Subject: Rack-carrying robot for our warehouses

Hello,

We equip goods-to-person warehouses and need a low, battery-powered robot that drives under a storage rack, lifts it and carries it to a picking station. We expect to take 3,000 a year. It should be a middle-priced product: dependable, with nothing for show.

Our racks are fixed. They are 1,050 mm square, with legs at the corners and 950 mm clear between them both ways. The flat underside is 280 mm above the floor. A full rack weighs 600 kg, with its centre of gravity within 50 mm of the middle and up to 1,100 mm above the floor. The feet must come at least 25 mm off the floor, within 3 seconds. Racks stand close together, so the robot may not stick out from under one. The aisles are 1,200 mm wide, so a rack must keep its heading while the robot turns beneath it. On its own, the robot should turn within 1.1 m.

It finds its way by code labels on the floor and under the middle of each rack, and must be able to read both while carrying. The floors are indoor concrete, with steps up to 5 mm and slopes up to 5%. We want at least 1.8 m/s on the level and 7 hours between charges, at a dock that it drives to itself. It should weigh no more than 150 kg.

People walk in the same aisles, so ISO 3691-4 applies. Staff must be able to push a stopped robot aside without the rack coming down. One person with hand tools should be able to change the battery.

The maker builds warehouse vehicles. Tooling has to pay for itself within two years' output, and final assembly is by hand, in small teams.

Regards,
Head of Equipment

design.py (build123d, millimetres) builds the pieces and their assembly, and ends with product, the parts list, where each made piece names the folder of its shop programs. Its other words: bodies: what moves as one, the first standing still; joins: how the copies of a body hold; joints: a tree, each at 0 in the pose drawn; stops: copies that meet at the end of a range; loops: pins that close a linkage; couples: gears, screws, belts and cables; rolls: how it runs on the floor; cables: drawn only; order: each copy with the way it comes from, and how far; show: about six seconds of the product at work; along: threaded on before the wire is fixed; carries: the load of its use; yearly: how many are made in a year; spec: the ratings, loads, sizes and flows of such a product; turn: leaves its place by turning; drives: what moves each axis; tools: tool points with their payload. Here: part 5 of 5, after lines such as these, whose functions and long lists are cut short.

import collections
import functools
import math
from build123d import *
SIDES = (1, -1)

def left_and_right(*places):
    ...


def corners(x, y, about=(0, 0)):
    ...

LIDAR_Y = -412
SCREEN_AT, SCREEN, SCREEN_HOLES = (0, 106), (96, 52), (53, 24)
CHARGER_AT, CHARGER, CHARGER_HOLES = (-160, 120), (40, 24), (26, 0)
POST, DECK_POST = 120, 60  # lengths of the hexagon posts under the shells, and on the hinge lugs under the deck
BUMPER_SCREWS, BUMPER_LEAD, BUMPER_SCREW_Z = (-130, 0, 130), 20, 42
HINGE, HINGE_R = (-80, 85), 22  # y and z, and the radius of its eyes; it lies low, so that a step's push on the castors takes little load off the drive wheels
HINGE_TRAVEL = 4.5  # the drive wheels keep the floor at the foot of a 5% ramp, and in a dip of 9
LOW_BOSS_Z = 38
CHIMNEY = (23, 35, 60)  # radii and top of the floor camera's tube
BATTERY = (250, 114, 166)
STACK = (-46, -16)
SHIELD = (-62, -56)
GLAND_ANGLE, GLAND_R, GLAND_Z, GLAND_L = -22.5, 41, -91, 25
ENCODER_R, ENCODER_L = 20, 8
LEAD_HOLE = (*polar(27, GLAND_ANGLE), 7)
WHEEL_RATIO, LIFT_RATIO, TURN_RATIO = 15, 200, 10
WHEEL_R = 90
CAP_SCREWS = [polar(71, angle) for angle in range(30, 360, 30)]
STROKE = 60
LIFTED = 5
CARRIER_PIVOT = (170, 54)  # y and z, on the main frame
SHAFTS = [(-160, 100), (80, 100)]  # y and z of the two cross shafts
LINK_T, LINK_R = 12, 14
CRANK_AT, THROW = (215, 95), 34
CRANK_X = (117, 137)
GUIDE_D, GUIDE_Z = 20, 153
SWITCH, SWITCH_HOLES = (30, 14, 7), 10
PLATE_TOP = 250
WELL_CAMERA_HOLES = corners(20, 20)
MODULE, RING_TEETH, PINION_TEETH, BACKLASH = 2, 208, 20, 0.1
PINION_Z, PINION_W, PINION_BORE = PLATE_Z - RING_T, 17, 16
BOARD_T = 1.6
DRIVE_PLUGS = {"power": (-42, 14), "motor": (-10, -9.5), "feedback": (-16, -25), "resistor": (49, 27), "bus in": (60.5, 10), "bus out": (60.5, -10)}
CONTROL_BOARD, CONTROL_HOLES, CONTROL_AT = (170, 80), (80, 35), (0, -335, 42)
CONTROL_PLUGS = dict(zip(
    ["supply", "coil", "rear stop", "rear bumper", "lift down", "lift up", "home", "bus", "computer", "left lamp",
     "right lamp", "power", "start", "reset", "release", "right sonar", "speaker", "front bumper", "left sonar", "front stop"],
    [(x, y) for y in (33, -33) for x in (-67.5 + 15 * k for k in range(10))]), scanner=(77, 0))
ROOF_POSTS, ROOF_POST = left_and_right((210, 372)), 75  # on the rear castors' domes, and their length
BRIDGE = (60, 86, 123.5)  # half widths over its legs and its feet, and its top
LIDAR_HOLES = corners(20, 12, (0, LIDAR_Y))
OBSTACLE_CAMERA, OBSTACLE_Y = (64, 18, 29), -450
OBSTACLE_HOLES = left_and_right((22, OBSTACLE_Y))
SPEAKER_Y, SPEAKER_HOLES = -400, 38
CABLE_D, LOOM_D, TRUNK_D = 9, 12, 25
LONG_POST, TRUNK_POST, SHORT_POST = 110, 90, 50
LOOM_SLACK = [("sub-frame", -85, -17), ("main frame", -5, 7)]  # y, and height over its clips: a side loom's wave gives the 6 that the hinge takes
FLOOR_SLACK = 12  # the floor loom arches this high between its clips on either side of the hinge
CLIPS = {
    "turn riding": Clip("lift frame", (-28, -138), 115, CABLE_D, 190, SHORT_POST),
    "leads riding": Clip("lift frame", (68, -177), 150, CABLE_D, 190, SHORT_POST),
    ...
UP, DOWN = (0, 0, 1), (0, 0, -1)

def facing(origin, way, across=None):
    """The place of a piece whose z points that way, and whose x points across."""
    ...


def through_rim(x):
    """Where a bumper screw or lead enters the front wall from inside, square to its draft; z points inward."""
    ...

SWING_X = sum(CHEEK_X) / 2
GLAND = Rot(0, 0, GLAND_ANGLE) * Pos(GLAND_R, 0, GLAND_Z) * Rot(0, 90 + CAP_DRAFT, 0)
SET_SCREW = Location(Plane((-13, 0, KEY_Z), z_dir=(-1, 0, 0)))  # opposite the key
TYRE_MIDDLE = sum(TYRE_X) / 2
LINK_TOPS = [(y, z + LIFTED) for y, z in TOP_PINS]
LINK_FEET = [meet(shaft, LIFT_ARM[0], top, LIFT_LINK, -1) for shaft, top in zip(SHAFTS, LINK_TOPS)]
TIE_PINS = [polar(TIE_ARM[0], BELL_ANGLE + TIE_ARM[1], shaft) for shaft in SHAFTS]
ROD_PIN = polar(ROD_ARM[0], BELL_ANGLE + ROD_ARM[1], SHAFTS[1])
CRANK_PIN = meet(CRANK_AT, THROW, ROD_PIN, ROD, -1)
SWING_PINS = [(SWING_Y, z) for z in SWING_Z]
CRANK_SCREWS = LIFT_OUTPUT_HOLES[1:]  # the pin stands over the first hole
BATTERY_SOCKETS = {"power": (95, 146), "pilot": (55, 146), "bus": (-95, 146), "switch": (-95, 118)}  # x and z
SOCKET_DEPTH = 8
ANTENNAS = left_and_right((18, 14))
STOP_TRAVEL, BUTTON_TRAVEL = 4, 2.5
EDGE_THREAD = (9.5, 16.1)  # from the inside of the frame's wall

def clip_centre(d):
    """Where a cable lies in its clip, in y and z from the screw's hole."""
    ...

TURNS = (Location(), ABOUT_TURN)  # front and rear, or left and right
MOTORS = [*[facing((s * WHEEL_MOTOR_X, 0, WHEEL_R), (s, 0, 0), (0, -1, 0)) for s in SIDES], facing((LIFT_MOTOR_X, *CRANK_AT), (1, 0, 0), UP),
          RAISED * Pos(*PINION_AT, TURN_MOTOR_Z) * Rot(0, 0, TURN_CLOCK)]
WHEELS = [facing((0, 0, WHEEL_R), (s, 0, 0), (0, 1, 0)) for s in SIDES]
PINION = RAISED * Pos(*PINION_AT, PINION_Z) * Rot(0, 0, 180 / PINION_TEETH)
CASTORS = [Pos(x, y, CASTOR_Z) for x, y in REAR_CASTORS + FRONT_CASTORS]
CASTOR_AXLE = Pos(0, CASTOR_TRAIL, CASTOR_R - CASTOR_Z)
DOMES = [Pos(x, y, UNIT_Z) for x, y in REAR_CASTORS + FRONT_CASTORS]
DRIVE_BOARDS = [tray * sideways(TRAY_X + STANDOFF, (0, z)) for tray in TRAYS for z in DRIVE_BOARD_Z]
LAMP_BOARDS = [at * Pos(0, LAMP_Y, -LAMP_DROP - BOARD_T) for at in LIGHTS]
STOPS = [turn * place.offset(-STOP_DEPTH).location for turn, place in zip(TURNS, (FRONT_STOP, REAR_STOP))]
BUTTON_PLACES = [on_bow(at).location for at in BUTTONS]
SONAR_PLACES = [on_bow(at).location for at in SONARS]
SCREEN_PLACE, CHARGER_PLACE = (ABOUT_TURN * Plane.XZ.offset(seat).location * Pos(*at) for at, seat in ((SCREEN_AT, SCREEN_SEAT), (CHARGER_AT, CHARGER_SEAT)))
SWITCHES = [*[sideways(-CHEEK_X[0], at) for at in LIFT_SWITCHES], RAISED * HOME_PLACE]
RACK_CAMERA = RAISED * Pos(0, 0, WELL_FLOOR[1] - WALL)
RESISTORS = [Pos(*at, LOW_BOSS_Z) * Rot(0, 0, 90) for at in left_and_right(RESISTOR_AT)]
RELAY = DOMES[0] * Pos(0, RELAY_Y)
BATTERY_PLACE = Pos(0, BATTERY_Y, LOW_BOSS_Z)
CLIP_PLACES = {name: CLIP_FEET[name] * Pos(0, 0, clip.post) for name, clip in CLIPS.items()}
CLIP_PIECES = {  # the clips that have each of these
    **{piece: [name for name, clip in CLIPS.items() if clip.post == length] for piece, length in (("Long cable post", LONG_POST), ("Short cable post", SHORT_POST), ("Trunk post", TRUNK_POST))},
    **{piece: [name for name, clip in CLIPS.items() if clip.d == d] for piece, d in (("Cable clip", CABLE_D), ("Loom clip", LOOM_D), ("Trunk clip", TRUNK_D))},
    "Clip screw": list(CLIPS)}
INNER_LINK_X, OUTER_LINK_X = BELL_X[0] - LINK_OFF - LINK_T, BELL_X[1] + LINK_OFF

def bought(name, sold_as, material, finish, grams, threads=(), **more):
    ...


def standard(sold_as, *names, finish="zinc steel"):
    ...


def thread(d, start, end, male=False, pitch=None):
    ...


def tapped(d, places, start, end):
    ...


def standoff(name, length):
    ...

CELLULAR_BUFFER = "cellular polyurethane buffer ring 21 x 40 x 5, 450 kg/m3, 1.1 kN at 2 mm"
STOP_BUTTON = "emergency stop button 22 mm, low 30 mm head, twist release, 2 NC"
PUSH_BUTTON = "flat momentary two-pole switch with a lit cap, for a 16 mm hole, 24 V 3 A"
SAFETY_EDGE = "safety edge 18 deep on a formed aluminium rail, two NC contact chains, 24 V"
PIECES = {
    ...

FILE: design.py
    **bought("Buffer sleeve", "steel spacer sleeve for M10, 16 x 50, zinc steel", "mild steel", "zinc steel", 45),
    **bought("Buffer washer", "thick large washer M10, 40 x 5, zinc steel", "mild steel", "zinc steel", 46),
    **bought("Lift buffer", CELLULAR_BUFFER, "cellular polyurethane rubber", "#c9b377 rubber", 2),
    **bought("Collar buffer", CELLULAR_BUFFER, "cellular polyurethane rubber", "#c9b377 rubber", 2),
    **bought("Crank buffer", "self-adhesive polyurethane buffer pad 16 x 12 x 3, 92 Shore A", "polyurethane rubber", "#b5862a rubber", 0.7),
    **bought("Home flag", "shoulder screw 8 x 10, M6, ISO 7379, 12.9, with thread lock", "alloy steel 12.9", "blackened steel", 11.5, [thread(6, (0, 0, 0), (0, 0, -11), True)]),
    **bought("Shaft washer", "thick large washer M8, 40 x 3, zinc steel", "mild steel", "zinc steel", 28),
    **bought("Pinion washer", "large or penny washer M5, 25 x 1.5, zinc steel", "mild steel", "zinc steel", 5.5),
    **standoff("Cover post", POST),
    **standoff("Deck post", DECK_POST),
    **standoff("Roof post", ROOF_POST),
    **standoff("Long cable post", LONG_POST),
    **standoff("Short cable post", SHORT_POST),
    **standoff("Trunk post", TRUNK_POST),
    **bought("Cable clip", f"nylon P-clip for a {CABLE_D} mm cable, 10 wide, M5", "PA6", "black plastic", 0.7),
    **bought("Loom clip", f"nylon P-clip for a {LOOM_D} mm cable, 10 wide, M5", "PA6", "black plastic", 0.8),
    **bought("Trunk clip", f"nylon P-clip for a {TRUNK_D} mm bundle, 10 wide, M5", "PA6", "black plastic", 1.3),

    **bought("Battery", "lithium iron phosphate battery 51.2 V 20 Ah, 60 A, in a steel case, with handle, BMS protection, thermistors, on/off input, charge relay output and CAN", "steel case", "#24405f paint", 11000),
    **bought("Fuse block", "fuse block 80 V with 60 A main fuse, 30 A charge fuse, 10 A branch fuse and negative bus", "PBT-GF30 V0", "dark grey plastic", 180),
    **bought("Contactor", "two-pole DC contactor 60 V 100 A, coil 24 V 4 W, with precharge and mirror contact", "PBT-GF30 V0", "black plastic", 430),
    **bought("Charge relay", "DC relay 60 V 40 A, normally open, coil 48 V 2 W, flanged", "PBT-GF30 V0", "black plastic", 70),
    **bought("Brake resistor", "aluminium-housed brake resistor 2 x 4.7 ohm, 100 W, 2 kJ pulse, with a thermal cut-out that opens at 120 C", "aluminium", "aluminium", 130),
    **bought("Heat pad", "thermal gap pad 66 x 30 x 6, 3 W/mK, self-adhesive", "silicone", "#8fa3b8 rubber", 30),
    **bought("Converter", "isolated DC-DC converter 48 V to 24 V 240 W, potted", "aluminium", "aluminium", 450),
    **bought("Navigation computer", "fanless navigation computer 24 V 20 W with Ethernet, CAN and Wi-Fi", "aluminium", "dark grey paint", 600, [thread(6, (x, -55, z), (x, -48, z), pitch=0.75) for x, z in ANTENNAS]),
    **bought("Antenna", "stub antenna 2.4 and 5 GHz", "TPU", "black plastic", 5, [thread(6, (0, 0, 0), (0, 0, -6), True, 0.75)]),
    **bought("Lidar", "2D safety lidar scanner 24 V 4 W, 200 degrees, protective fields to 4 m, two OSSD outputs, two field inputs, Ethernet", "PC and aluminium", "#111112 plastic", 250, tapped(4, [(x, y - LIDAR_Y) for x, y in LIDAR_HOLES], 0, 8)),
    **bought("Obstacle camera", "depth camera 24 V 3 W, Ethernet", "aluminium", "black paint", 60, tapped(4, [(x, 0) for x, _ in OBSTACLE_HOLES], 0, 8)),
    **bought("Floor camera", "code-reading camera with ring lamp, flanged, 24 V 4 W, Ethernet", "aluminium", "black paint", 170),
    **bought("Rack camera", "code-reading camera with ring lamp, 24 V 4 W, Ethernet", "aluminium", "black paint", 170, tapped(4, WELL_CAMERA_HOLES, 0, -8)),
    **bought("Speaker", "boxed loudspeaker 8 ohm 3 W", "ABS", "black plastic", 60),
    **bought("Touchscreen", "touchscreen panel 4.3 inch, 24 V 3 W", "glass and PC-ABS", "black plastic", 170, tapped(4, corners(*SCREEN_HOLES), 0, 6)),
    **bought("Charging connector", "docking charge connector, two poles and a pilot pair, 60 V 30 A, finger-safe", "PA6-GF30 V0 and plated copper", "black plastic", 70, tapped(4, left_and_right(CHARGER_HOLES), 0, 6)),
    **bought("Proximity switch", "flat inductive proximity switch 30 x 14 x 7, 24 V, range 3 mm", "PBT-GF30", "#e0a020 plastic", 8),
    **bought("Ultrasonic sensor", "ultrasonic distance sensor 12 mm, 24 V", "PBT-GF30", "#0c0c0c plastic", 12),
    **bought("Safety edge", SAFETY_EDGE, "aluminium", "aluminium", 260,
             [thread(5, *[(through_rim(x) * Pos(0, 0, -deep)).position for deep in EDGE_THREAD]) for x in BUMPER_SCREWS]),
    **bought("Safety edge profile", SAFETY_EDGE, "rubber EPDM", "black rubber", 90),
    **bought("Emergency stop body", STOP_BUTTON, "pa6", "#303032 plastic", 22, [thread(22, (0, 0, 0), (0, 0, -14), True, 1.5)]),
    **bought("Emergency stop button", STOP_BUTTON, "pa6", "#f02a2a plastic", 8),
    **bought("Emergency stop nut", STOP_BUTTON, "pa6", "grey plastic", 3, [thread(22, (0, 0, 0), (0, 0, -6), pitch=1.5)]),
    **bought("Push button body", PUSH_BUTTON, "stainless steel 304", "stainless steel", 13.7, [thread(16, (0, 0, 0), (0, 0, -15), True, 1)]),
    **bought("Push button cap", PUSH_BUTTON, "PC", "#3a3a3c plastic", 1),
    **bought("Push button nut", PUSH_BUTTON, "nickel brass", "nickel", 2.4, [thread(16, (0, 0, 0), (0, 0, -3), pitch=1)]),

    # Every screw that goes into metal has medium thread lock or a nylon patch, also where its name doesn't say so
    **standard("ISO4762 M10x80", "Buffer screw"),
    **standard("ISO4762 M8x25", "Bracket screw", "Crank screw", "Castor screw"),
    **standard("ISO4762 M8x20", "Hub screw", "Guide post screw"),
    **standard("ISO4762 M8x16", "Shaft screw with thread lock", "Collar screw with thread lock"),
    **standard("ISO4762 M6x25", "Wheel reducer screw", "Ring screw", "Guide block screw", "Swing foot screw"),
    **standard("ISO4762 M6x16", "Lift reducer screw"),
    **standard("ISO4762 M5x16", "Motor flange screw", "Turn reducer screw"),
    **standard("ISO4762 M5x12", "Well screw", "Battery screw with thread lock", "Unit screw", "Tray screw", "Speaker screw", "Bridge screw", "Stay screw", "Panel stay screw", "Relay screw", "Resistor screw"),
    **standard("ISO4762 M4x35", "Brake screw"),
    **standard("ISO4762 M4x20", "Motor cap screw"),
    **standard("ISO4762 M3x14", "Encoder screw"),
    **standard("ISO7380 M5x16", "Bumper screw"),
    **standard("ISO7380 M5x12", "Pinion screw with thread lock", "Keeper screw", "Rear panel screw", "Skirt screw"),
    **standard("ISO7380 M5x10", "Panel screw", "Shell screw", "Clip screw", finish="blackened steel"),
    **standard("ISO7380 M5x8", "Deck screw", "Roof screw", finish="blackened steel"),
    **standard("ISO7380 M4x10", "Control board screw", "Floor camera screw", "Rack camera screw", finish="blackened steel"),
    **standard("ISO7380 M4x8", "Sensor screw", "Screen screw", "Connector screw"),
    **standard("ISO7380 M3x10", "Switch screw"),
    **standard("ISO7380 M3x6", "Drive board screw"),
    **standard("ISO10642 M8x30", "Plate screw"),
    **standard("ISO10642 M3x10", "Wheel cap screw", finish="blackened steel"),
    **standard("ISO4026 M5x6", "Input set screw", finish="blackened steel"),
    **standard("TAPPING 2.9x9.5", "Lamp board screw"),
    **standard("ISO2338 6x16", "Bracket dowel", finish="bright steel"),
    **standard("ISO7089 M20", "Collar washer"),
    **standard("STANDOFF M3x8", "Board standoff"),
    **standard("CLINCH M5", "Clinch nut"),
}


# ================================================================ bodies, joins and joints
def nth(k, *names):
    return [f"{name}-{k}" for name in names]


def run(name, count, batch=1):
    """The copies of the first, second, ... batch of so many."""
    return [f"{name}-{k + 1}" for k in range(count * (batch - 1), count * batch)]


def pick(name, *numbers):
    return [f"{name}-{k}" for k in numbers]


def one(*names):
    return nth(1, *names)


def pinned(name, *numbers):
    """Pressed pins, with their shims and circlips."""
    return [copy for part in ("pin", "shim", "circlip") for copy in pick(f"{name} {part}", *numbers)]


def clipped(body, *pieces, sizes=(CABLE_D, LOOM_D)):
    """The cable clips on a body, with their posts and screws."""
    return [f"{piece}-{k}" for piece in pieces or CLIP_PIECES for k, name in enumerate(CLIP_PIECES[piece], 1) if CLIPS[name].body == body and CLIPS[name].d in sizes]


AXES = ["left wheel", "right wheel", "lift", "turn"]  # the motors' order
MOTOR_BODIES = ["main frame", "main frame", "carrier", "lift frame"]
REDUCERS = [("Wheel", 1), ("Wheel", 2), ("Lift", 1), ("Turn", 1)]
HANDS = ("left", "right")
CORNERS = [f"{end} {hand}" for end in ("front", "rear") for hand in HANDS]
CASTOR_NAMES = CORNERS[2:] + CORNERS[:2]
BELL_CRANKS = ["Bell crank-1", "Bell crank-2", "Driving bell crank-1", "Bell crank-3"]
BUTTON_NAMES = ["power", "reset", "start", "release"]


def reducer_part(k, part):
    name, number = REDUCERS[k - 1]
    return f"{name} reducer {part}-{number}"


def motor_case(k):
    return [*nth(k, "Motor housing", "Motor shield", "Motor cap", "Motor stator", "Front bearing outer ring", "Rear bearing outer ring", "Wave washer", "Lead bush", "Brake body", "Encoder reader", "Cable gland"),
            *run("Brake screw", 3, k), *run("Encoder screw", 2, k), *run("Motor cap screw", 4, k), *run("Motor flange screw", 4, k), reducer_part(k, "housing")]


def motor_rotor(k):
    return [*nth(k, "Motor shaft", "Motor rotor", "Front bearing inner ring", "Rear bearing inner ring", "Motor key", "Brake disc", "Encoder ring", "Input set screw"), reducer_part(k, "input")]


BODIES = {
    "main frame": ["Main frame-1"],
    "sub-frame": [
        *one("Sub-frame", "Navigation computer", "Converter", "Control board", "Speaker", "Sensor bridge", "Lidar", "Obstacle camera", "Bumper", "Safety edge", "Safety edge profile", "Fascia", "Emergency stop body", "Emergency stop nut",
             "Front shell", "Sensor window", "Left corner strip", "Right corner strip", "Arch trim", "Mirrored arch trim", "Front deck"),
        *[copy for name in ("Hinge bush", "Buffer sleeve", "Buffer washer", "Buffer screw", "Swing foot", "Swing bush", "Antenna", "Speaker screw", "Ultrasonic sensor", "Deck stay", "Panel stay", "Clinch nut", "Light strip", "Lamp board") for copy in run(name, 2)],
        *[copy for name in ("Hinge buffer", "Swing foot screw", "Control board screw", "Bridge screw", "Panel screw", "Push button body", "Push button nut", "Stay screw", "Panel stay screw", "Deck screw", "Lamp board screw") for copy in run(name, 4)],
        *clipped("sub-frame"),
        *run("Castor plate", 2, 2), *run("Castor screw", 8, 2), *run("Unit screw", 4, 2), *run("Sensor screw", 6), *run("Bumper screw", 3), *run("Cover post", 6), *run("Deck post", 2), *run("Shell screw", 6)],
    "carrier": [*one("Left cheek", "Right cheek"), *run("Bearing tube", 2), *run("Shaft bush", 4), *run("Carrier bush", 2), *run("Swing bush", 2, 2), *motor_case(3), *run("Lift reducer screw", 8),
                *run("Guide block", 4), *run("Guide shim", 4), *run("Collar buffer", 4), *run("Collar washer", 4), *run("Guide block screw", 16), *run("Proximity switch", 2), *run("Switch screw", 4)],
    "lift frame": [*one("Lift frame", "Lift skirt", "Slewing ring inner", "Camera well", "Rack camera"), "Proximity switch-3", *run("Switch screw", 2, 3), *run("Ring screw", 12), *motor_case(4),
                   *run("Lift shim", 4, 2), *run("Lift circlip", 4, 2), *clipped("lift frame"),
                   *[copy for name in ("Frame pin", "Skirt screw", "Guide post", "Guide post screw", "Lift buffer", "Stop collar", "Collar screw with thread lock", "Turn reducer screw", "Well screw", "Rack camera screw") for copy in run(name, 4)]],
    "plate": [*one("Slewing ring gear", "Top plate", "Home flag", "Plate facing"), *run("Plate screw", 12), *run("Screw cap", 14)],
    "pinion": one("Turn reducer output", "Pinion", "Pinion washer", "Pinion screw with thread lock"),
    "crank": [*one("Lift reducer output", "Crank"), *pinned("Rod", 2), *run("Crank screw", len(CRANK_SCREWS))],
    "rod": ["Connecting rod-1", *run("Rod bush", 2)],
    **{f"{end} shaft": [f"Cross shaft-{k}", *BELL_CRANKS[2 * k - 2 : 2 * k], *run("Shaft washer", 2, k), *run("Shaft screw with thread lock", 2, k), *pinned("Tie", 2 * k - 1, 2 * k), *pinned("Lift", 2 * k - 1, 2 * k), *rod]
       for k, end, rod in ((1, "front", []), (2, "rear", pinned("Rod", 1)))},
    **{f"{corner} lift link": [f"Lift link-{k}", *pick("Lift bush", k, k + 4)] for k, corner in enumerate(CORNERS, 1)},
    **{f"{hand} tie link": [f"Tie link-{k}", *pick("Tie bush", k, k + 2)] for k, hand in enumerate(HANDS, 1)},
    **{f"{hand} swing link": [f"Swing link-{k}", *pinned("Swing", k, k + 2)] for k, hand in enumerate(HANDS, 1)},
    **{f"{hand} wheel": [*nth(k, "Wheel reducer output", "Wheel hub", "Tyre", "Wheel cap", "Wheel badge"), *run("Hub screw", 6, k), *run("Wheel cap screw", len(CAP_SCREWS), k)] for k, hand in enumerate(HANDS, 1)},
    **{f"{axis} rotor": motor_rotor(k) for k, axis in enumerate(AXES, 1)},
    **{f"{corner} castor": [f"Castor fork-{k}"] for k, corner in enumerate(CASTOR_NAMES, 1)},
    **{f"{corner} castor wheel {n + 1}": [copy] for k, corner in enumerate(CASTOR_NAMES, 1) for n, copy in enumerate(run("Castor wheel", 2, k))},
    **{f"{end} stop": [f"Emergency stop button-{k}"] for k, end in ((1, "front"), (2, "rear"))},
    **{f"{name} button": [f"Push button cap-{k}"] for k, name in enumerate(BUTTON_NAMES, 1)},
}


def joined(how, copies, hosts):
    hosts = [hosts] * len(copies) if isinstance(hosts, str) else hosts
    return [[copy, host, how] for copy, host in zip(copies, hosts)]


JOINS = [
    *[join for k in (1, 2, 3, 4) for join in (
        *joined("press", nth(k, "Front bearing inner ring", "Rear bearing inner ring", "Motor key"), f"Motor shaft-{k}"),
        *joined("glue", nth(k, "Motor rotor", "Brake disc", "Encoder ring"), f"Motor shaft-{k}"),  # of the brake only the hub is bonded; its disc floats on the hub's splines
        *joined("glue", nth(k, "Motor stator", "Front bearing outer ring"), f"Motor housing-{k}"),
        [f"Rear bearing outer ring-{k}", f"Motor shield-{k}", "glue"],
        [f"Lead bush-{k}", f"Motor shield-{k}", "glue"])],
    *joined("overmould", run("Tyre", 2), run("Wheel hub", 2)),
    *joined("glue", run("Wheel badge", 2), run("Wheel cap", 2)),
    *joined("press", run("Bracket dowel", 4), "Main frame-1"),
    *joined("weld", run("Bearing tube", 2), "Left cheek-1"),  # MIG fillets, in a fixture; the seats of the shafts' and the pivots' bushes are cut in line afterwards
    *joined("weld", run("Bearing tube", 2), "Right cheek-1"),
    *joined("press", run("Shaft bush", 4), pick("Bearing tube", 1, 1, 2, 2)),
    *joined("press", run("Carrier bush", 2) + run("Swing bush", 2, 2), 2 * one("Left cheek", "Right cheek")),
    *joined("press", run("Hinge bush", 2), "Sub-frame-1"),
    *joined("press", run("Swing bush", 2), run("Swing foot", 2)),
    *joined("press", run("Swing pin", 4), 2 * run("Swing link", 2)),
    *joined("press", run("Tie pin", 4) + run("Lift pin", 4), 2 * BELL_CRANKS),
    *joined("press", run("Frame pin", 4) + run("Guide post", 4), "Lift frame-1"),
    *joined("press", run("Rod pin", 2), one("Driving bell crank", "Crank")),
    *joined("glue", run("Hinge buffer", 4), [*2 * ["Sub-frame-1"], *run("Buffer washer", 2)]),
    *joined("press", run("Tie bush", 4), 2 * run("Tie link", 2)),
    *joined("press", run("Lift bush", 8), 2 * run("Lift link", 4)),
    *joined("press", run("Rod bush", 2), "Connecting rod-1"),
    *joined("glue", run("Lift buffer", 4), "Lift frame-1"),
    *joined("glue", 2 * run("Collar buffer", 4), run("Guide block", 4) + run("Collar washer", 4)),
    *joined("glue", run("Crank buffer", 2), "Main frame-1"),
    *joined("glue", run("Heat pad", 4) + run("Insulating foil", 4), 2 * pick("Drive tray", 1, 1, 2, 2)),
    *joined("glue", ["Plate facing-1", *run("Screw cap", 14)], "Top plate-1"),
    *joined("press", run("Board standoff", 16), pick("Drive tray", *[1] * 8, *[2] * 8)),
    *joined("press", run("Clinch nut", 4), run("Deck stay", 2) + run("Drive tray", 2)),
    *joined("glue", run("Ultrasonic sensor", 2), "Fascia-1"),
    *joined("glue", one("Sensor window", "Left corner strip", "Right corner strip", "Arch trim", "Mirrored arch trim"), "Front shell-1"),
    *joined("glue", nth(2, "Arch trim", "Mirrored arch trim"), "Rear shell-1"),
    *joined("glue", run("Light strip", 2), "Front deck-1"),
]

ACROSS = [1, 0, 0]


def way_of(place, sign=1):
    return [round(sign * value, 4) for value in Plane(place).z_dir]


def point_of(place, *local):
    return [round(value, 2) for value in (place * Pos(*local or (0, 0, 0))).position]


def joint(name, on, at, axis=ACROSS, moves=None, kind="hinge", **more):
    return {"name": name, "type": kind, "on": on, "moves": moves or name, "at": list(at), "axis": list(axis), **more}


def loop(first, second, x, at):
    return {"between": [first, second], "at": [x, *at], "axis": ACROSS}


INNER_MID, OUTER_MID = INNER_LINK_X + LINK_T / 2, OUTER_LINK_X + LINK_T / 2
JOINTS = [
    *[joint(f"{hand} wheel", "main frame", (s * TYRE_MIDDLE, 0, WHEEL_R)) for hand, s in zip(HANDS, SIDES)],
    joint("chassis hinge", "main frame", (0, *HINGE), moves="sub-frame", range=[-HINGE_TRAVEL, HINGE_TRAVEL]),  # passive: the floor sets its angle
    joint("carrier pivot", "main frame", (0, *CARRIER_PIVOT), moves="carrier"),  # this and the linkage's hinges have no range of their own: their loops bound them
    joint("lift", "carrier", (0, 0, GUIDE_Z), UP, "lift frame", "slide", range=[-LIFTED, STROKE - LIFTED]),
    joint("turn", "lift frame", (0, 0, PINION_Z + LIFTED), UP, "plate"),
    joint("pinion", "lift frame", point_of(PINION), UP),
    joint("crank", "carrier", (CRANK_X[0], *CRANK_AT)),
    joint("rod", "crank", (INNER_MID, *CRANK_PIN)),
    *[joint(f"{end} shaft", "carrier", (0, *at)) for end, at in zip(("front", "rear"), SHAFTS)],
    *[joint(f"{corner} lift link", f"{corner.split()[0]} shaft", (SIDES[k % 2] * OUTER_MID, *LINK_FEET[k // 2])) for k, corner in enumerate(CORNERS)],
    *[joint(f"{hand} tie link", "rear shaft", (s * INNER_MID, *TIE_PINS[1])) for hand, s in zip(HANDS, SIDES)],
    *[joint(f"{hand} swing link", "sub-frame", (s * SWING_X, *SWING_PINS[0])) for hand, s in zip(HANDS, SIDES)],
    *[joint(f"{axis} rotor", on, point_of(at, 0, 0, sum(STACK) / 2), way) for axis, on, at, way in zip(AXES, MOTOR_BODIES, MOTORS, (ACROSS, ACROSS, ACROSS, UP))],
    *[joint(f"{corner} castor", "main frame" if k < 2 else "sub-frame", point_of(at, 0, 0, -15), UP) for k, (corner, at) in enumerate(zip(CASTOR_NAMES, CASTORS))],
    *[joint(f"{corner} castor wheel {n}", f"{corner} castor", point_of(at * CASTOR_AXLE, s * 20, 0, 0)) for corner, at in zip(CASTOR_NAMES, CASTORS) for n, s in enumerate(SIDES, 1)],
    *[joint(f"{end} stop", on, point_of(at), way_of(at, -1), kind="slide", range=[0, STOP_TRAVEL]) for end, on, at in zip(("front", "rear"), ("sub-frame", "main frame"), STOPS)],
    *[joint(f"{name} button", "sub-frame", point_of(at), way_of(at, -1), kind="slide", range=[0, BUTTON_TRAVEL]) for name, at in zip(BUTTON_NAMES, BUTTON_PLACES)],
]
LOOPS = [
    *[loop(f"{hand} swing link", "carrier", s * SWING_X, SWING_PINS[1]) for hand, s in zip(HANDS, SIDES)],
    *[loop(f"{corner} lift link", "lift frame", SIDES[k % 2] * OUTER_MID, LINK_TOPS[k // 2]) for k, corner in enumerate(CORNERS)],
    *[loop(f"{hand} tie link", "front shaft", s * INNER_MID, TIE_PINS[0]) for hand, s in zip(HANDS, SIDES)],
    loop("rod", "rear shaft", INNER_MID, ROD_PIN),
]
COUPLES = [
    {"follows": "pinion", "drive": "turn", "ratio": -RING_TEETH / PINION_TEETH, "between": ["Pinion-1", "Slewing ring gear-1"]},
    *[{"follows": f"{axis} rotor", "drive": drive, "ratio": ratio, "between": [reducer_part(k, "input"), reducer_part(k, "output")], "unit": True}
      for k, (axis, drive, ratio) in enumerate(zip(AXES, ("left wheel", "right wheel", "crank", "pinion"), (WHEEL_RATIO, WHEEL_RATIO, LIFT_RATIO, TURN_RATIO)), 1)],
]


# ================================================================ order of assembly
def put(copies, way=None, travel=60):
    step = {"put": [copies] if isinstance(copies, str) else list(copies)}
    return {**step, "from": list(way), "travel": travel} if way else step


def by_path(copies, *moves):
    return {**put(copies), "path": [list(move) for move in moves]}


def group(name, first, *steps):
    return {"group": name, "steps": [put(first), *steps]}


def from_both_sides(left, right, travel=60, out=1):
    return [put(copies, (s * out, 0, 0), travel) for copies, s in zip((left, right), SIDES)]


def pairs(name, count, travel=60, out=1, start=0):
    """Copies that alternate between the left and the right, each side from its own side."""
    return from_both_sides(*[pick(name, *range(start + first, start + count + 1, 2)) for first in (1, 2)], travel, out)


def gearmotor(k):
    at = MOTORS[k - 1]
    front, back = way_of(at), way_of(at, -1)
    return [
        group(f"shaft {k}", f"Motor shaft-{k}",
              put(nth(k, "Front bearing inner ring", "Front bearing outer ring"), front),
              put(f"Motor key-{k}", way_of(at * Rot(0, 90, 0)), 20)),
        group(f"shield {k}", f"Motor shield-{k}", put(f"Lead bush-{k}", front)),
        group(f"gearmotor {k}", f"Motor housing-{k}",
              put(f"@shaft {k}", back, 100),
              put(nth(k, "Motor stator", "Motor rotor"), back, 100),
              put(nth(k, "Rear bearing inner ring", "Rear bearing outer ring"), back),
              put(f"Wave washer-{k}", back),
              put(f"@shield {k}", back),
              put(nth(k, "Brake body", "Brake disc"), back),
              put(run("Brake screw", 3, k), back),
              put(nth(k, "Encoder reader", "Encoder ring"), back),
              put(run("Encoder screw", 2, k), back),
              put(f"Motor cap-{k}", back),
              put(run("Motor cap screw", 4, k), back),
              put([reducer_part(k, part) for part in ("housing", "input", "output")], front),
              put(run("Motor flange screw", 4, k), back, 130),
              put(f"Input set screw-{k}", way_of(at * SET_SCREW)),
              put(f"Cable gland-{k}", way_of(at * GLAND), 30)),
    ]


def drive_unit(k):
    out = way_of(WHEELS[k - 1])
    return [
        *gearmotor(k),
        group(f"wheel {k}", f"Wheel hub-{k}", put(f"Tyre-{k}", out)),
        group(f"drive unit {k}", f"Drive bracket-{k}",
              put(f"@gearmotor {k}", way_of(WHEELS[k - 1], -1), 100),
              put(f"Wheel guard-{k}", out),
              put(run("Wheel reducer screw", 6, k), out),
              put(f"@wheel {k}", out),
              put(run("Hub screw", 6, k), out),
              put(f"Wheel cap-{k}", out),
              put(run("Wheel cap screw", len(CAP_SCREWS), k), out),
              put(f"Wheel badge-{k}", out)),
    ]


def castors(batch):
    units = [put([*nth(k, "Castor plate", "Castor fork"), *run("Castor wheel", 2, k)], DOWN, 100) for k in (2 * batch - 1, 2 * batch)]
    return [*units, put(run("Castor screw", 8, batch), DOWN, 80)]


def bushed(name, bar, bushes, ways):
    return group(name, bar, *[put(bush, (way, 0, 0), 30) for bush, way in zip(bushes, ways)])


def secured(name, way, *numbers):
    """The shims and circlips of pressed pins."""
    return [put(pick(f"{name} {part}", *numbers), (way, 0, 0), 12) for part in ("shim", "circlip")]


def side_linkage(k):
    """Two bell cranks with their pins pressed in, and the tie link, which is clipped on from inside before they go on the shafts."""
    s = SIDES[k - 1]
    rod_pin, rod = ([put("Rod pin-1", ACROSS)], [put("@rod", (-1, 0, 0)), *secured("Rod", -1, 1)]) if k == 1 else ([], [])
    cranks = [group(f"bell crank {n}", BELL_CRANKS[n - 1], put(f"Tie pin-{n}", (s, 0, 0)), put(f"Lift pin-{n}", (-s, 0, 0)), *more) for n, more in ((k, []), (k + 2, rod_pin))]
    return [*cranks, bushed(f"tie link {k}", f"Tie link-{k}", pick("Tie bush", k, k + 2), (s, s)),
            group(f"side linkage {k}", f"@tie link {k}", *[put(f"@bell crank {n}", (s, 0, 0)) for n in (k, k + 2)], *secured("Tie", -s, k, k + 2), *rod)]


def swing_link_steps(k):
    """A swing link comes down after the lift, and its two pins go outward into their bushes."""
    s = SIDES[k - 1]
    return [bushed(f"swing link {k}", f"Swing link-{k}", pick("Swing pin", k, k + 2), (-s, -s)),
            by_path(f"@swing link {k}", (-s * 18, 0, 0), (0, -40, 200)), *secured("Swing", s, k, k + 2)]


def stop_button(k):
    return [put(nth(k, "Emergency stop body", "Emergency stop button"), way_of(STOPS[k - 1])), put(f"Emergency stop nut-{k}", way_of(STOPS[k - 1], -1))]


def bumper_steps(k):
    turn = TURNS[k - 1]
    return [group(f"bumper {k}", f"Bumper-{k}", put(nth(k, "Safety edge", "Safety edge profile"), DOWN)), put(f"@bumper {k}", (0, -SIDES[k - 1], 0), 200),
            *[put(screw, way_of(turn * through_rim(x)), 30) for screw, x in zip(run("Bumper screw", 3, k), BUMPER_SCREWS)]]


def drive_tray_steps(k):
    out = (SIDES[k - 1], 0, 0)
    return group(f"drive tray {k}", f"Drive tray-{k}", put(f"Clinch nut-{k + 2}", DOWN, 20), put(run("Board standoff", 8, k), (-out[0], 0, 0)),
                 put(run("Insulating foil", 2, k) + run("Heat pad", 2, k), out), put(run("Servo drive board", 2, k), out), put(run("Drive board screw", 8, k), out))


def clip_steps(body, way=UP, **which):
    kinds = (("Long cable post", "Short cable post", "Trunk post"), ("Cable clip", "Loom clip", "Trunk clip"), ("Clip screw",))
    return [put(clipped(body, *pieces, **which), way, 100) for pieces in kinds]


ORDER = [
    put("Main frame-1"),
    put(run("Bracket dowel", 4), UP),
    *castors(1),
    *bumper_steps(2),
    put("Floor camera-1", UP),
    put(run("Floor camera screw", 4), UP),
    put(run("Crank buffer", 2), UP),
    *[bushed(f"swing foot {k}", f"Swing foot-{k}", [f"Swing bush-{k}"], [-s]) for k, s in enumerate(SIDES, 1)],
    group("sub-frame", "Sub-frame-1", *pairs("Hinge bush", 2, 30), *castors(2), put(run("Hinge buffer", 2), UP),
          put("@swing foot 1", UP), put("@swing foot 2", UP), put(run("Swing foot screw", 4), UP)),
    put("@sub-frame", (0, -1, 0), 200),
    *pairs("Hinge pin", 2), *from_both_sides(run("Keeper screw", 2), run("Keeper screw", 2, 2)),
    put(run("Buffer sleeve", 2), UP, 80),
    *[group(f"upper buffer {k}", f"Buffer washer-{k}", put(f"Hinge buffer-{k + 2}", DOWN, 20)) for k in (1, 2)],
    put("@upper buffer 1", UP), put("@upper buffer 2", UP), put(run("Buffer screw", 2), UP, 100),

    *bumper_steps(1),
    *clip_steps("main frame"),
    *clip_steps("sub-frame"),
    *drive_unit(1),
    *drive_unit(2),
    put("@drive unit 1", UP, 200),
    put("@drive unit 2", UP, 200),
    put(run("Bracket screw", 8), UP, 150),

    *gearmotor(4),
    group("lift frame", "Lift frame-1", *pairs("Frame pin", 4, 40, -1),
          put(run("Guide post", 4), DOWN), put(run("Guide post screw", 4), UP), put(run("Lift buffer", 4), DOWN, 140),
          put("@gearmotor 4", DOWN, 100), put(run("Turn reducer screw", 4), UP),
          put("Pinion-1", UP), put("Pinion washer-1", UP), put("Pinion screw with thread lock-1", UP),
          put("Proximity switch-3", UP), put(run("Switch screw", 2, 3), UP),
          put(one("Slewing ring inner", "Slewing ring gear"), UP), put(run("Ring screw", 12), DOWN), *clip_steps("lift frame", DOWN)),
    *gearmotor(3),
    bushed("rod", "Connecting rod-1", run("Rod bush", 2), (1, -1)),
    *side_linkage(1),
    *side_linkage(2),
    *[bushed(f"lift link {k}", f"Lift link-{k}", pick("Lift bush", k, k + 4), [-SIDES[(k - 1) % 2]] * 2) for k in (1, 2, 3, 4)],
    *[group(f"guide {k}", f"Guide block-{k}", put(f"Collar buffer-{k}", DOWN, 20), put(f"Collar washer-{k}", DOWN, 20)) for k in (1, 2, 3, 4)],
    group("crank", "Crank-1", put("Rod pin-2", (-1, 0, 0))),
    group("carrier", "Left cheek-1", put(run("Bearing tube", 2), (-1, 0, 0)), put("Right cheek-1", (-1, 0, 0))),
    group("lift", "@carrier",
          *pairs("Shaft bush", 4), *pairs("Carrier bush", 2), *pairs("Swing bush", 2, 30, -1, 2),
          put(run("Proximity switch", 2), (1, 0, 0), 30), put(run("Switch screw", 4), (1, 0, 0), 30),
          *[put(f"@guide {k}", UP, 80) for k in (1, 2, 3, 4)], put(run("Guide shim", 4), UP, 80), *pairs("Guide block screw", 16),
          by_path("@gearmotor 3", (-19, 0, 0), (0, 150, 0)), put(run("Lift reducer screw", 8), ACROSS),
          put("@crank", ACROSS), put(run("Crank screw", len(CRANK_SCREWS)), ACROSS),
          put(run("Cross shaft", 2), ACROSS, 350),
          *from_both_sides("@side linkage 1", "@side linkage 2"), *secured("Rod", 1, 2),
          *pairs("Shaft washer", 4), *pairs("Shaft screw with thread lock", 4),
          put("@lift frame", UP, 200), put(run("Stop collar", 4), DOWN), put(run("Collar screw with thread lock", 4), DOWN),
          *[put(f"@lift link {k}", (SIDES[(k - 1) % 2], 0, 0)) for k in (1, 2, 3, 4)], *secured("Lift", 1, 1, 3, 5, 7), *secured("Lift", -1, 2, 4, 6, 8)),
    put("@lift", UP, 250),
    *[by_path(f"Carrier pin-{k}", (s * 73, 0, 0), (0, 0, 200)) for k, s in enumerate(SIDES, 1)], *from_both_sides(run("Keeper screw", 2, 3), run("Keeper screw", 2, 4)),
    *swing_link_steps(1), *swing_link_steps(2),
    *clip_steps("main frame", sizes=[TRUNK_D]),
    put(run("Brake resistor", 2), UP, 100), put(run("Resistor screw", 4), UP, 100),
    drive_tray_steps(1), drive_tray_steps(2), *[by_path(f"@drive tray {k}", (0, 0, 18), (s * 10, 0, 0), (0, 0, 200)) for k, s in enumerate(SIDES, 1)], put(run("Tray screw", 4), UP, 200),

    put("Battery-1", UP, 200), put(run("Battery screw with thread lock", 2), UP, 100),
    group("computer", "Navigation computer-1", put(run("Antenna", 2), (0, -1, 0))),
    put("@computer", UP), put(one("Fuse block", "Contactor", "Charge relay", "Converter"), UP), put(run("Unit screw", 8) + run("Relay screw", 2), UP),
    put(one("Control board", "Speaker"), UP, 120), put(run("Control board screw", 4) + run("Speaker screw", 2), UP, 120),
    group("sensor bridge", "Sensor bridge-1", put(one("Lidar", "Obstacle camera"), UP), put(run("Sensor screw", 6), DOWN, 100)),
    put("@sensor bridge", UP, 120), put(run("Bridge screw", 4), UP, 120),
    *[group(f"deck stay {k}", f"Deck stay-{k}", put(f"Clinch nut-{k}", DOWN, 20)) for k in (1, 2)],
    *[by_path(f"@deck stay {k}", (s * 8, 0, 8), (0, 0, 100)) for k, s in enumerate(SIDES, 1)], put(run("Stay screw", 4), UP),
    put(run("Panel stay", 4), UP, 200), put(run("Panel stay screw", 8), UP, 200),
    put(run("Cover post", 12) + run("Deck post", 2) + run("Roof post", 2), UP, 150),

    group("fascia", "Fascia-1", *stop_button(1),
          *[step for k, at in enumerate(BUTTON_PLACES, 1) for step in (put(nth(k, "Push button body", "Push button cap"), way_of(at)), put(f"Push button nut-{k}", way_of(at, -1)))],
          *[put(f"Ultrasonic sensor-{k}", way_of(at, -1)) for k, at in enumerate(SONAR_PLACES, 1)]),
    group("rear panel", "Rear panel-1", *stop_button(2), put(one("Touchscreen", "Charging connector"), (0, 1, 0)), put(run("Screen screw", 4) + run("Connector screw", 2), (0, -1, 0))),
    put("@fascia", (0, -1, 0), 120), put(run("Panel screw", 4), UP, 120), put("@rear panel", (0, 1, 0), 120), put(run("Rear panel screw", 4), (0, 1, 0)),
    group("front shell", "Front shell-1", put("Sensor window-1", (0, 1, 0), 6), put(one("Left corner strip", "Right corner strip"), DOWN), *from_both_sides("Arch trim-1", "Mirrored arch trim-1", 40, -1)),
    group("rear shell", "Rear shell-1", *from_both_sides("Mirrored arch trim-2", "Arch trim-2", 40, -1)),
    by_path("@front shell", (0, 0, 0.3), (0, -480, 0)), put("@rear shell", UP, 200), put(run("Shell screw", 12), UP),
    put("Rear cover-1", UP, 100), put(run("Roof screw", 4), UP),
    group("front deck", "Front deck-1", put(run("Light strip", 2), DOWN, 30), put(run("Lamp board", 2), DOWN, 30), put(run("Lamp board screw", 4), DOWN, 30)),
    put("@front deck", UP, 100), put(run("Deck screw", 4), UP),
    put("Lift skirt-1", UP, 100), put(run("Skirt screw", 4), UP),
    group("camera well", "Camera well-1", put("Rack camera-1", DOWN), put(run("Rack camera screw", 4), UP, 100)),
    put("@camera well", UP, 120), put(run("Well screw", 4), UP),
    group("top plate", "Top plate-1", put("Home flag-1", DOWN)),
    put("@top plate", UP), put(run("Plate screw", 12), UP), put("Plate facing-1", UP), put(run("Screw cap", 14), UP),
]


# ================================================================ harness
POWER, SERVO, SIGNAL, BUS, ETHERNET = "black rubber", "#e8731a rubber", "grey rubber", "#6a3d9a rubber", "#2f8f4e rubber"
FRONT, BACK, LEFT, RIGHT = (0, -1, 0), (0, 1, 0), (1, 0, 0), (-1, 0, 0)
BEND = 3.2  # radius of a cable's bends, in diameters
PLUG_H = 22  # of a motor's plug over its board
LANES = {  # where the cables that share a clip lie in it
    "converter": (-2.9, -0.7), "coil": (4, 0), "rear stop": (1.9, 3.5), "rear bumper": (1.9, -3.5), "switch": (-1.7, 4.1),
    "bus": (-2.5, 0), "screen": (3.5, 0),
    "rack camera": (-1.6, 0), "home": (2.5, 0),
    "floor camera": (0, -1.8), "lift down": (-1.6, 2), "lift up": (1.6, 2),
}
TRUNK_LANES = {"drives": (7.5, 0), "converter": (5.2, 8), "lift motor": (-2.7, 7.5), "lift": (-8.8, 2), "bus": (-7.5, -5), "left wheel": (-1.7, -8.8), "cut-out": (4.5, -8)}


def port(body, place, at=(0, 0, 0), way=UP):
    """Where a cable leaves a unit or a clip, and which way; at and way are the unit's own."""
    plane = Plane(place * facing(at, Vector(way).normalized()))
    return body, plane.origin, plane.z_dir


def waypoint(body, at, way):
    return [body, [round(value, 2) for value in at], [round(value, 3) for value in way]]


def backward(stations):
    return [(body, at, -way) for body, at, way in reversed(stations)]


def tied(*names, way, lane=(0, 0)):
    """The clips that hold a cable, which runs through them about that way, so far beside and above their middle."""
    stations = [port(CLIPS[name].body, CLIP_PLACES[name], Vector(0, *clip_centre(CLIPS[name].d)) + Vector(0, *lane), LEFT) for name in names]
    return [(body, at, along * math.copysign(1, along.dot(Vector(way)))) for body, at, along in stations]


def loom(hand, lane):
    """A cable's way in a side loom, from the front: outside the lift's skirt, across the hinge and over the wheel's gearmotor."""
    outward = Vector(SIDES[HANDS.index(hand)], 0, 0)
    (front,), (side, rear) = tied(f"{hand} front", way=outward, lane=lane), tied(f"{hand} side", f"{hand} rear", way=BACK, lane=lane)
    corner, reach = Vector(side[1].X, front[1].Y, side[1].Z), BEND * LOOM_D
    wave = [(body, Vector(corner.X, y, corner.Z + rise), side[2]) for body, y, rise in LOOM_SLACK]
    return [front, (front[0], corner - outward * reach, outward), (front[0], corner + side[2] * reach, side[2]), side, *wave, rear]


def floor_loom(name):
    """A cable's way along the floor, from the rear: it crosses the hinge in an arch."""
    middle, front = tied("floor middle", "floor front", way=FRONT, lane=LANES[name])
    return [middle, (front[0], (middle[1] + front[1]) / 2 + Vector(0, 0, FLOOR_SLACK), (front[1] - middle[1]).normalized()), front]


def trunk(name):
    """A cable's way across the chassis, from right to left, behind the lift's gearmotor."""
    return tied("trunk right", "trunk left", way=LEFT, lane=TRUNK_LANES[name])


def laid(d, start, leads, bends, end):
    """A cable's points between two stations: it runs straight for a lead at each, and goes round the corners between."""
    path = [start[1], start[1] + start[2] * leads[0], *map(Vector, bends), end[1] - end[2] * leads[1], end[1]]
    stations = [start]
    bodies = [start[0], *(start[0] if start[0] == end[0] else "sub-frame" if y < HINGE[0] else "main frame" for _, y, _ in bends), end[0]]
    for on, before, corner, after in zip(bodies, path, path[1:], path[2:]):
        inward, outward = (corner - before).normalized(), (after - corner).normalized()
        half = math.radians(inward.get_angle(outward)) / 2
        reach, bulge = BEND * d * math.tan(half), (outward - inward) * BEND * d * math.tan(half / 2) / math.cos(half) / 2
        middle = [(corner + bulge, (inward + outward).normalized())] * (reach > d)
        for at, way in ((corner - inward * reach, inward), *middle, (corner + outward * reach, outward)):
            if min((at - stations[-1][1]).length, (at - end[1]).length) > d / 3:
                stations.append((on, at, way))
    return stations[1:]


def cable(d, finish, start, *legs):
    """Each leg is its two leads, its corners, and the port or the run of clips that it reaches."""
    stations = [start]
    for leads, bends, end in zip(legs[::3], legs[1::3], legs[2::3]):
        held = end if isinstance(end, list) else backward([end])
        stations += laid(d, stations[-1], leads, bends, held[0]) + held
    return {"d": d, "finish": finish, "through": [waypoint(*station) for station in stations]}


def feedback_tail(axis):
    """The brake's and the encoder's cores leave a motor's cable just behind its plug, for one of their own."""
    (body, motor, out), (_, plug, _) = DRIVE[axis, "motor"], DRIVE[axis, "feedback"]
    return {"d": 3, "finish": SERVO, "through": [waypoint(body, motor + out * PLUG_H, (plug - motor).normalized()), waypoint(body, plug, -out)]}


def motor_leads(body, place):
    """Inside a motor: the leads of winding, brake and encoder, up to the gland."""
    at, r, tip = place * Rot(0, 0, GLAND_ANGLE), math.hypot(*LEAD_HOLE[:2]), GLAND_R + GLAND_L
    leads = [(3.5, SERVO, [((r, 0, STACK[0] - 7), DOWN), ((r, 0, SHIELD[0] - 1), DOWN), ((r, -1.5, GLAND_Z + 12), DOWN), ((r + 11, -1.5, GLAND_Z + 1), LEFT), ((tip, -1.5, GLAND_Z + 0.4), LEFT)]),
             (2, POWER, [((r - 2.5, 2.3, GLAND_Z + 2), LEFT), ((tip, 2.3, GLAND_Z + 1.4), LEFT)]),
             (2.5, SIGNAL, [((ENCODER_R, 0.8, GLAND_Z - 2.8), LEFT), ((tip, 0.8, GLAND_Z - 3.4), LEFT)])]
    return [{"d": d, "finish": finish, "through": [waypoint(*port(body, at, *point)) for point in points]} for d, finish, points in leads]


MOTOR = {axis: port(body, at * GLAND, (0, 0, GLAND_L)) for axis, body, at in zip(AXES, MOTOR_BODIES, MOTORS)}
DRIVE_AXES = ["left wheel", "lift", "right wheel", "turn"]  # the boards' order
DRIVE = {(axis, name): port("main frame", board, (*at, BOARD_T)) for axis, board in zip(DRIVE_AXES, DRIVE_BOARDS) for name, at in DRIVE_PLUGS.items()}
CONTROL = {name: port("sub-frame", Pos(*CONTROL_AT), (*at, BOARD_T)) for name, at in CONTROL_PLUGS.items()}
CELLS = {name: port("main frame", BATTERY_PLACE, (x, SOCKET_DEPTH - BATTERY[1] / 2, z), FRONT) for name, (x, z) in BATTERY_SOCKETS.items()}
FUSE = {name: port("main frame", DOMES[0], *at) for name, at in {
    "battery": ((-18, 0, 36), UP), "drives": ((0, 0, 36), UP), "converter": ((20, -8, 36), UP), "charge": ((31, 8, 22), LEFT)}.items()}
CHARGE = {name: port("main frame", RELAY, *at) for name, at in {"in": ((-16, 0, 20), RIGHT), "out": ((16, -2, 20), LEFT), "pilot": ((0, 0, 32), UP)}.items()}
DUMP = {axis: port("main frame", RESISTORS[k // 2], (16 * SIDES[k % 2], 0, 24)) for k, axis in enumerate(DRIVE_AXES)}
CUT_OUT = {hand: port("main frame", at, (0, -10 * s, 24)) for hand, s, at in zip(HANDS, SIDES, RESISTORS)}
CONTACTOR = {name: port("main frame", DOMES[1], *at) for name, at in {
    "feed": ((31, -14, 24), LEFT), "coil": ((-31, -14, 24), RIGHT), "right cut-out": ((-31, 0, 12), RIGHT), "left cut-out": ((31, 4, 12), LEFT), "right wheel": ((-22, -28, 10), FRONT), "turn": ((-22, -28, 28), FRONT),
    "left wheel": ((18, -28, 10), FRONT), "lift": ((18, -28, 28), FRONT)}.items()}
COMPUTER = {name: port("sub-frame", DOMES[2], (-31, *at), RIGHT) for name, at in {
    "lidar": (-46, 26), "obstacle camera": (-46, 12), "rack camera": (-28, 26), "control": (-28, 12), "screen": (40, 26), "floor camera": (40, 12)}.items()}
CONVERTER = {name: port("sub-frame", DOMES[3], (31, y, 18), LEFT) for name, y in (("in", 38), ("out", -30))}
STOP = {end: port(body, at, (0, 0, -32), DOWN) for end, body, at in zip(("front", "rear"), ("sub-frame", "main frame"), STOPS)}
EDGE = {end: port(body, turn * through_rim(BUMPER_LEAD), (0, 0, -EDGE_THREAD[0])) for end, body, turn in zip(("front", "rear"), ("sub-frame", "main frame"), TURNS)}
BUTTON = {name: port("sub-frame", at, (0, -2.5 * (name == "power"), -26), DOWN) for name, at in zip(BUTTON_NAMES, BUTTON_PLACES)}
BUTTON["battery"] = port("sub-frame", BUTTON_PLACES[0], (0, 3.5, -26), DOWN)  # the power button's second pole
SONAR = {hand: port("sub-frame", at, (0, 0, -20), DOWN) for hand, at in zip(HANDS, SONAR_PLACES)}
LAMP = {hand: port("sub-frame", at, (0, 0, 0), DOWN) for hand, at in zip(HANDS, LAMP_BOARDS)}
SWITCH_LEAD = {"home": port("lift frame", SWITCHES[2], way=DOWN), **{name: port("carrier", at, (SWITCH[0] / 2, 0, SWITCH[2] / 2), LEFT) for name, at in zip(("lift down", "lift up"), SWITCHES)}}
UNIT = {"charger": port("main frame", CHARGER_PLACE, (0, 0, -16), DOWN), "screen": port("main frame", SCREEN_PLACE, (0, SCREEN[1] / 2 - 0.5, -11), BACK),
        "speaker": port("sub-frame", Pos(0, SPEAKER_Y, LOW_BOSS_Z), (-15, 0, 22)), **{name: port("sub-frame", Pos(0, LIDAR_Y, BRIDGE[2]), (12 * s, 27, 22), BACK) for name, s in (("lidar", 1), ("scanner", -1))},
        "obstacle camera": port("sub-frame", Pos(0, OBSTACLE_Y, BRIDGE[2]), (OBSTACLE_CAMERA[0] / 2, 3, 14), LEFT),
        "floor camera": port("main frame", Pos(0, 0, CHIMNEY[2]), (0, -22, 20), FRONT), "rack camera": port("lift frame", RACK_CAMERA, (15, -25, -14.5), FRONT)}

# Rails
#   Battery, 51.2 V (58.4 V on charge), 60 A: LiFePO4 pack with its BMS -> fuse block (2 x 10 mm2). The power button's second pole goes to the BMS, which switches the pack on and off.
#   Charge, 30 A: charging connector -> charge relay -> fuse block (30 A fuse, 2 x 4 mm2). The connector's pilot pair goes on to the BMS, which closes the relay only while a dock bridges it.
#   Drives, 51.2 V, 60 A fuse: fuse block -> two-pole contactor (2 x 10 mm2) -> four servo drive boards (2 x 2.5 mm2, a 20 A fuse on each board).
#     What a braking motor gives back goes to the battery; from 61 V on, each board's chopper puts it into its 4.7 ohm resistor (790 W).
#     Both resistors' thermal cut-outs lie in series with the contactor's coil, so that a chopper that stays on takes its own supply away.
#   24 V, 10 A: fuse block (10 A fuse) -> isolated converter -> control board (7 A fuse) -> the lidar, and the navigation computer, which feeds cameras and screen through their Ethernet leads.
#   SAFE and SAFE_RETURN, 24 V, 3 A fuse: control board, through one stop relay each -> the contactor's coil, and a relay on each drive that feeds its gate drivers and its brake.
# Each motor (left wheel, right wheel, lift, turn) has its own servo drive board and one hybrid cable: three phases of 1.5 mm2 (15 A rated, 45 A for a second) on 50 A contacts,
#   and on a second plug a pair for the 24 V brake, and 5 V and RS-485 for the encoder, which also reads the winding's thermistor.
# The bus runs from the control board through the four drives: CAN, ground, SAFE, SAFE_RETURN, RELEASE and 24 V, on which the drives keep their count of turns through a stop. Only CAN goes on to the battery.
# Stop circuit: each of two channels runs through one contact of both stop buttons, one chain of both safety edges, one OSSD output of the lidar and one controller's permit,
#   and holds a force-guided relay, whose NC contact is read back. One relay opens SAFE and the other SAFE_RETURN:
#   with either, the contactor opens, the bridges lose their gate supply and the brakes fall in, with no program in the way.
#   The lidar's protective field grows with the speed, to 1.8 m at 2 m/s. Nothing looks to the rear, so both controllers hold reversing to 0.1 m/s, from which the edge's own travel stops it.
#   During a stop, the release button puts 24 V on RELEASE, which opens the brakes of the wheels and of the plate, but not the lift's.
# Control board inputs: four push buttons, two ultrasonic sensors, lift down, lift up and plate home. Outputs: two lamp boards and the speaker.
# From front to rear the cables run in two side looms, outside the lift's linkage, and across the rear in a trunk. The turn motor's cable takes the stroke in a bow of 287.
# Only the clips are drawn, not the ties between them or the leads' plugs
CABLES = [
    # 48 V
    cable(8, POWER, UNIT["charger"], (8, 20), [(160, 330, 140)], CHARGE["in"]),
    cable(8, POWER, CHARGE["out"], (37, 29), [], FUSE["charge"]),
    cable(4, SIGNAL, CHARGE["pilot"], (12, 20), [], CELLS["pilot"]),
    cable(10, POWER, CELLS["power"], (35, 30), [(140, 280, 195)], FUSE["battery"]),
    cable(10, POWER, CONTACTOR["feed"], (8, 12), [], trunk("drives"), (19, 38), [(150, 275, 185)], FUSE["drives"]),
    cable(7, POWER, CONTACTOR["right wheel"], (15, 27), [], DRIVE["right wheel", "power"]),
    cable(7, POWER, CONTACTOR["turn"], (8, 27), [(-235, 265, 160)], DRIVE["turn", "power"]),
    cable(7, POWER, CONTACTOR["left wheel"], (21, 8), [], trunk("left wheel"), (9, 27), [(260, 245, 115)], DRIVE["left wheel", "power"]),
    cable(7, POWER, CONTACTOR["lift"], (19, 12), [], trunk("lift"), (7, 45), [(265, 245, 180)], DRIVE["lift", "power"]),
    cable(5, POWER, DUMP["left wheel"], (8, 30), [], DRIVE["left wheel", "resistor"]),
    cable(5, POWER, DUMP["right wheel"], (10, 29), [], DRIVE["right wheel", "resistor"]),
    cable(5, POWER, DUMP["lift"], (8, 23), [], DRIVE["lift", "resistor"]),
    cable(5, POWER, DUMP["turn"], (8, 23), [], DRIVE["turn", "resistor"]),
    cable(6, POWER, CONVERTER["in"], (64, 32), [], loom("right", LANES["converter"]), (129, 30), [], trunk("converter"), (11, 16), [(155, 270, 195)], FUSE["converter"]),
    # 24 V
    cable(5, POWER, CONVERTER["out"], (14, 23), [], CONTROL["supply"]),
    cable(5, POWER, CONTROL["computer"], (23, 55), [], COMPUTER["control"]),
    # motors
    cable(9, SERVO, MOTOR["left wheel"], (27, 71), [(65, -95, 110)], tied("left wheel", way=LEFT), (14, 33), [(240, 95, 80)], DRIVE["left wheel", "motor"]),
    cable(9, SERVO, MOTOR["right wheel"], (35, 44), [(-55, -80, 55)], tied("right wheel", way=RIGHT), (19, 34), [(-235, 95, 80)], DRIVE["right wheel", "motor"]),
    cable(9, SERVO, MOTOR["lift"], (37, 7), [], trunk("lift motor")[1:], (156, 49), [], DRIVE["lift", "motor"]),
    cable(9, SERVO, MOTOR["turn"], (20, 14), [(-95, -195, 85), (-45, -195, 155)], tied("turn riding", "turn standing", way=BACK),
          (35, 35), [(-125, 190, 130), (-200, 250, 125), (-240, 260, 130)], DRIVE["turn", "motor"]),
    *[feedback_tail(axis) for axis in AXES],
    # bus
    cable(7, BUS, CONTROL["bus"], (76, 26), [(118, -290, 130)], loom("left", LANES["bus"]), (11, 27), [], DRIVE["left wheel", "bus in"]),
    cable(7, BUS, DRIVE["left wheel", "bus out"], (53, 38), [], DRIVE["lift", "bus in"]),
    cable(7, BUS, DRIVE["right wheel", "bus in"], (27, 7), [(-255, 250, 140)], trunk("bus"), (20, 28), [(235, 295, 165)], DRIVE["lift", "bus out"]),
    cable(7, BUS, DRIVE["right wheel", "bus out"], (27, 27), [(-235, 110, 125)], DRIVE["turn", "bus in"]),
    cable(5, BUS, DRIVE["turn", "bus out"], (23, 12), [(-235, 250, 190)], CELLS["bus"]),
    # stop circuit
    cable(4, SIGNAL, CONTROL["coil"], (106, 11), [], loom("right", LANES["coil"]), (106, 11), [], CONTACTOR["coil"]),
    cable(3, SIGNAL, CUT_OUT["right"], (28, 15), [], CONTACTOR["right cut-out"]),
    cable(3, SIGNAL, CONTACTOR["left cut-out"], (8, 11), [], trunk("cut-out"), (25, 18), [(250, 240, 130)], CUT_OUT["left"]),
    cable(4, SIGNAL, CONTROL["rear stop"], (96, 14), [], loom("right", LANES["rear stop"]), (128, 56), [(-160, 300, 135)], STOP["rear"]),
    cable(4, SIGNAL, CONTROL["rear bumper"], (22, 12), [(-85, -275, 130)], loom("right", LANES["rear bumper"]), (6, 30), [(-250, 365, 140), (-115, 425, 190)], EDGE["rear"]),
    cable(4, SIGNAL, CONTROL["front stop"], (22, 15), [], STOP["front"]),
    cable(4, SIGNAL, CONTROL["front bumper"], (22, 10), [(40, -410, 60)], EDGE["front"]),
    cable(5, SIGNAL, CONTROL["scanner"], (23, 12), [], UNIT["scanner"]),
    # buttons, switches, lamps and sound
    cable(3, SIGNAL, SWITCH_LEAD["home"], (28, 11), [], tied("leads riding", "leads standing", way=FRONT, lane=LANES["home"]), (12, 20), [(100, -335, 115)], CONTROL["home"]),
    cable(3, SIGNAL, SWITCH_LEAD["lift down"], (11, 8), [(-65, 145, 60)], tied("floor rear", way=FRONT, lane=LANES["lift up"]),
          (10, 106), [], floor_loom("lift down"),
          (7, 20), [(55, -260, 85)], CONTROL["lift down"]),
    cable(3, SIGNAL, SWITCH_LEAD["lift up"], (9, 9), [(-70, 150, 95)], tied("floor rear", way=FRONT, lane=LANES["lift down"]),
          (7, 10), [(-25, -25, 75)], floor_loom("lift up"),
          (94, 20), [], CONTROL["lift up"]),
    cable(4, SIGNAL, CONTROL["power"], (22, 8), [(-155, -375, 105)], BUTTON["power"]),
    cable(4, SIGNAL, CONTROL["start"], (22, 45), [], BUTTON["start"]),
    cable(4, SIGNAL, CONTROL["reset"], (22, 21), [(-90, -360, 85)], BUTTON["reset"]),
    cable(4, SIGNAL, CONTROL["release"], (28, 24), [(-150, -360, 100)], BUTTON["release"]),
    cable(3, SIGNAL, BUTTON["battery"], (9, 22), [(-115, -275, 165)], loom("right", LANES["switch"]), (7, 10), [(-235, 255, 195)], CELLS["switch"]),
    cable(4, SIGNAL, CONTROL["left lamp"], (22, 15), [], LAMP["left"]),
    cable(4, SIGNAL, CONTROL["right lamp"], (22, 46), [], LAMP["right"]),
    cable(3, SIGNAL, CONTROL["speaker"], (21, 11), [], UNIT["speaker"]),
    # sensors and screen
    cable(5, ETHERNET, UNIT["rack camera"], (8, 16), [], tied("leads riding", "leads standing", way=FRONT, lane=LANES["rack camera"]), (36, 8), [], COMPUTER["rack camera"]),
    cable(4, SIGNAL, CONTROL["left sonar"], (22, 8), [], SONAR["left"]),
    cable(4, SIGNAL, CONTROL["right sonar"], (23, 54), [], SONAR["right"]),
    cable(5, ETHERNET, COMPUTER["lidar"], (8, 15), [], UNIT["lidar"]),
    cable(5, ETHERNET, COMPUTER["obstacle camera"], (8, 9), [], UNIT["obstacle camera"]),
    cable(5, ETHERNET, UNIT["floor camera"], (8, 13), [], floor_loom("floor camera"), (15, 15), [(115, -225, 90)], COMPUTER["floor camera"]),
    cable(5, ETHERNET, COMPUTER["screen"], (54, 19), [], loom("left", LANES["screen"]), (9, 31), [(245, 265, 190), (135, 420, 195)], UNIT["screen"]),
    *[lead for body, at in zip(MOTOR_BODIES, MOTORS) for lead in motor_leads(body, at)],
]

PAYLOAD_KG = 600
# The lift's motor drives the crank; its rating is given at the slide, for the middle of the stroke, where the linkage gives least
# Each drive's current limit keeps its reducer within its rating: 80 N m at a wheel, 300 N m at the crank, 40 N m at the pinion.
DRIVE_RATINGS = [(26, 80, 1270), (26, 80, 1270), (8000, 9000, 40), (150, 400, 60)]  # rated, peak, speed

product = {
    "name": "Latent jacking warehouse AGV, 600 kg",
    "yearly": 3000,
    "pieces": PIECES,
    "bodies": BODIES,
    "joins": JOINS,
    "joints": JOINTS,
    # One buffer is named for each stop; all four guide posts and both sides of the hinge have them
    "stops": [{"joint": "lift", "at": -LIFTED, "between": ["Lift buffer-1", "Guide block-1"]},
              {"joint": "lift", "at": STROKE - LIFTED, "between": ["Stop collar-1", "Collar washer-1"]},
              *[{"joint": "chassis hinge", "at": s * HINGE_TRAVEL, "between": [f"Hinge buffer-{2 + s}", "Main frame-1"]} for s in SIDES]],
    "loops": LOOPS,
    "couples": COUPLES,
    "drives": [{"joint": axis, "by": nth(k, "Motor stator", "Motor rotor"), "rated": rated, "peak": peak, "speed": speed, "brake": True}
               for k, (axis, (rated, peak, speed)) in enumerate(zip(AXES, DRIVE_RATINGS), 1)],
    "tools": [{"on": "Plate facing-1", "at": [0, 0, PLATE_TOP + LIFTED], "payload_kg": PAYLOAD_KG}],
    "carries": [{"on": ["Top plate-1"], "newtons": round(9.81 * PAYLOAD_KG)}],
    "rolls": {"along": [0, -1, 0], "wheels": [*[[f"{hand} wheel", f"Tyre-{k}"] for k, hand in enumerate(HANDS, 1)], *[[name, copies[0]] for name, copies in BODIES.items() if "castor wheel" in name]]},
    "cables": CABLES,
    "order": ORDER,
    "show": [{"move": {**move, "chassis hinge": 0}, "seconds": 1.4}
             for move in ({"roll": 400}, {"lift": STROKE - LIFTED}, {"turn": 90}, {"roll": 0, "turn": 180}, {"lift": -LIFTED})],
    # For indoor floors: steps of 5 and slopes of 5% at most. The rated load's centre lies within 50 of the plate's, and no higher than 1100 over the floor.
    "spec": {"size": [950, 650, PLATE_TOP + LIFTED], "grams": 132000, "volts": 51.2, "watts": 140, "run_hours": 7},
}
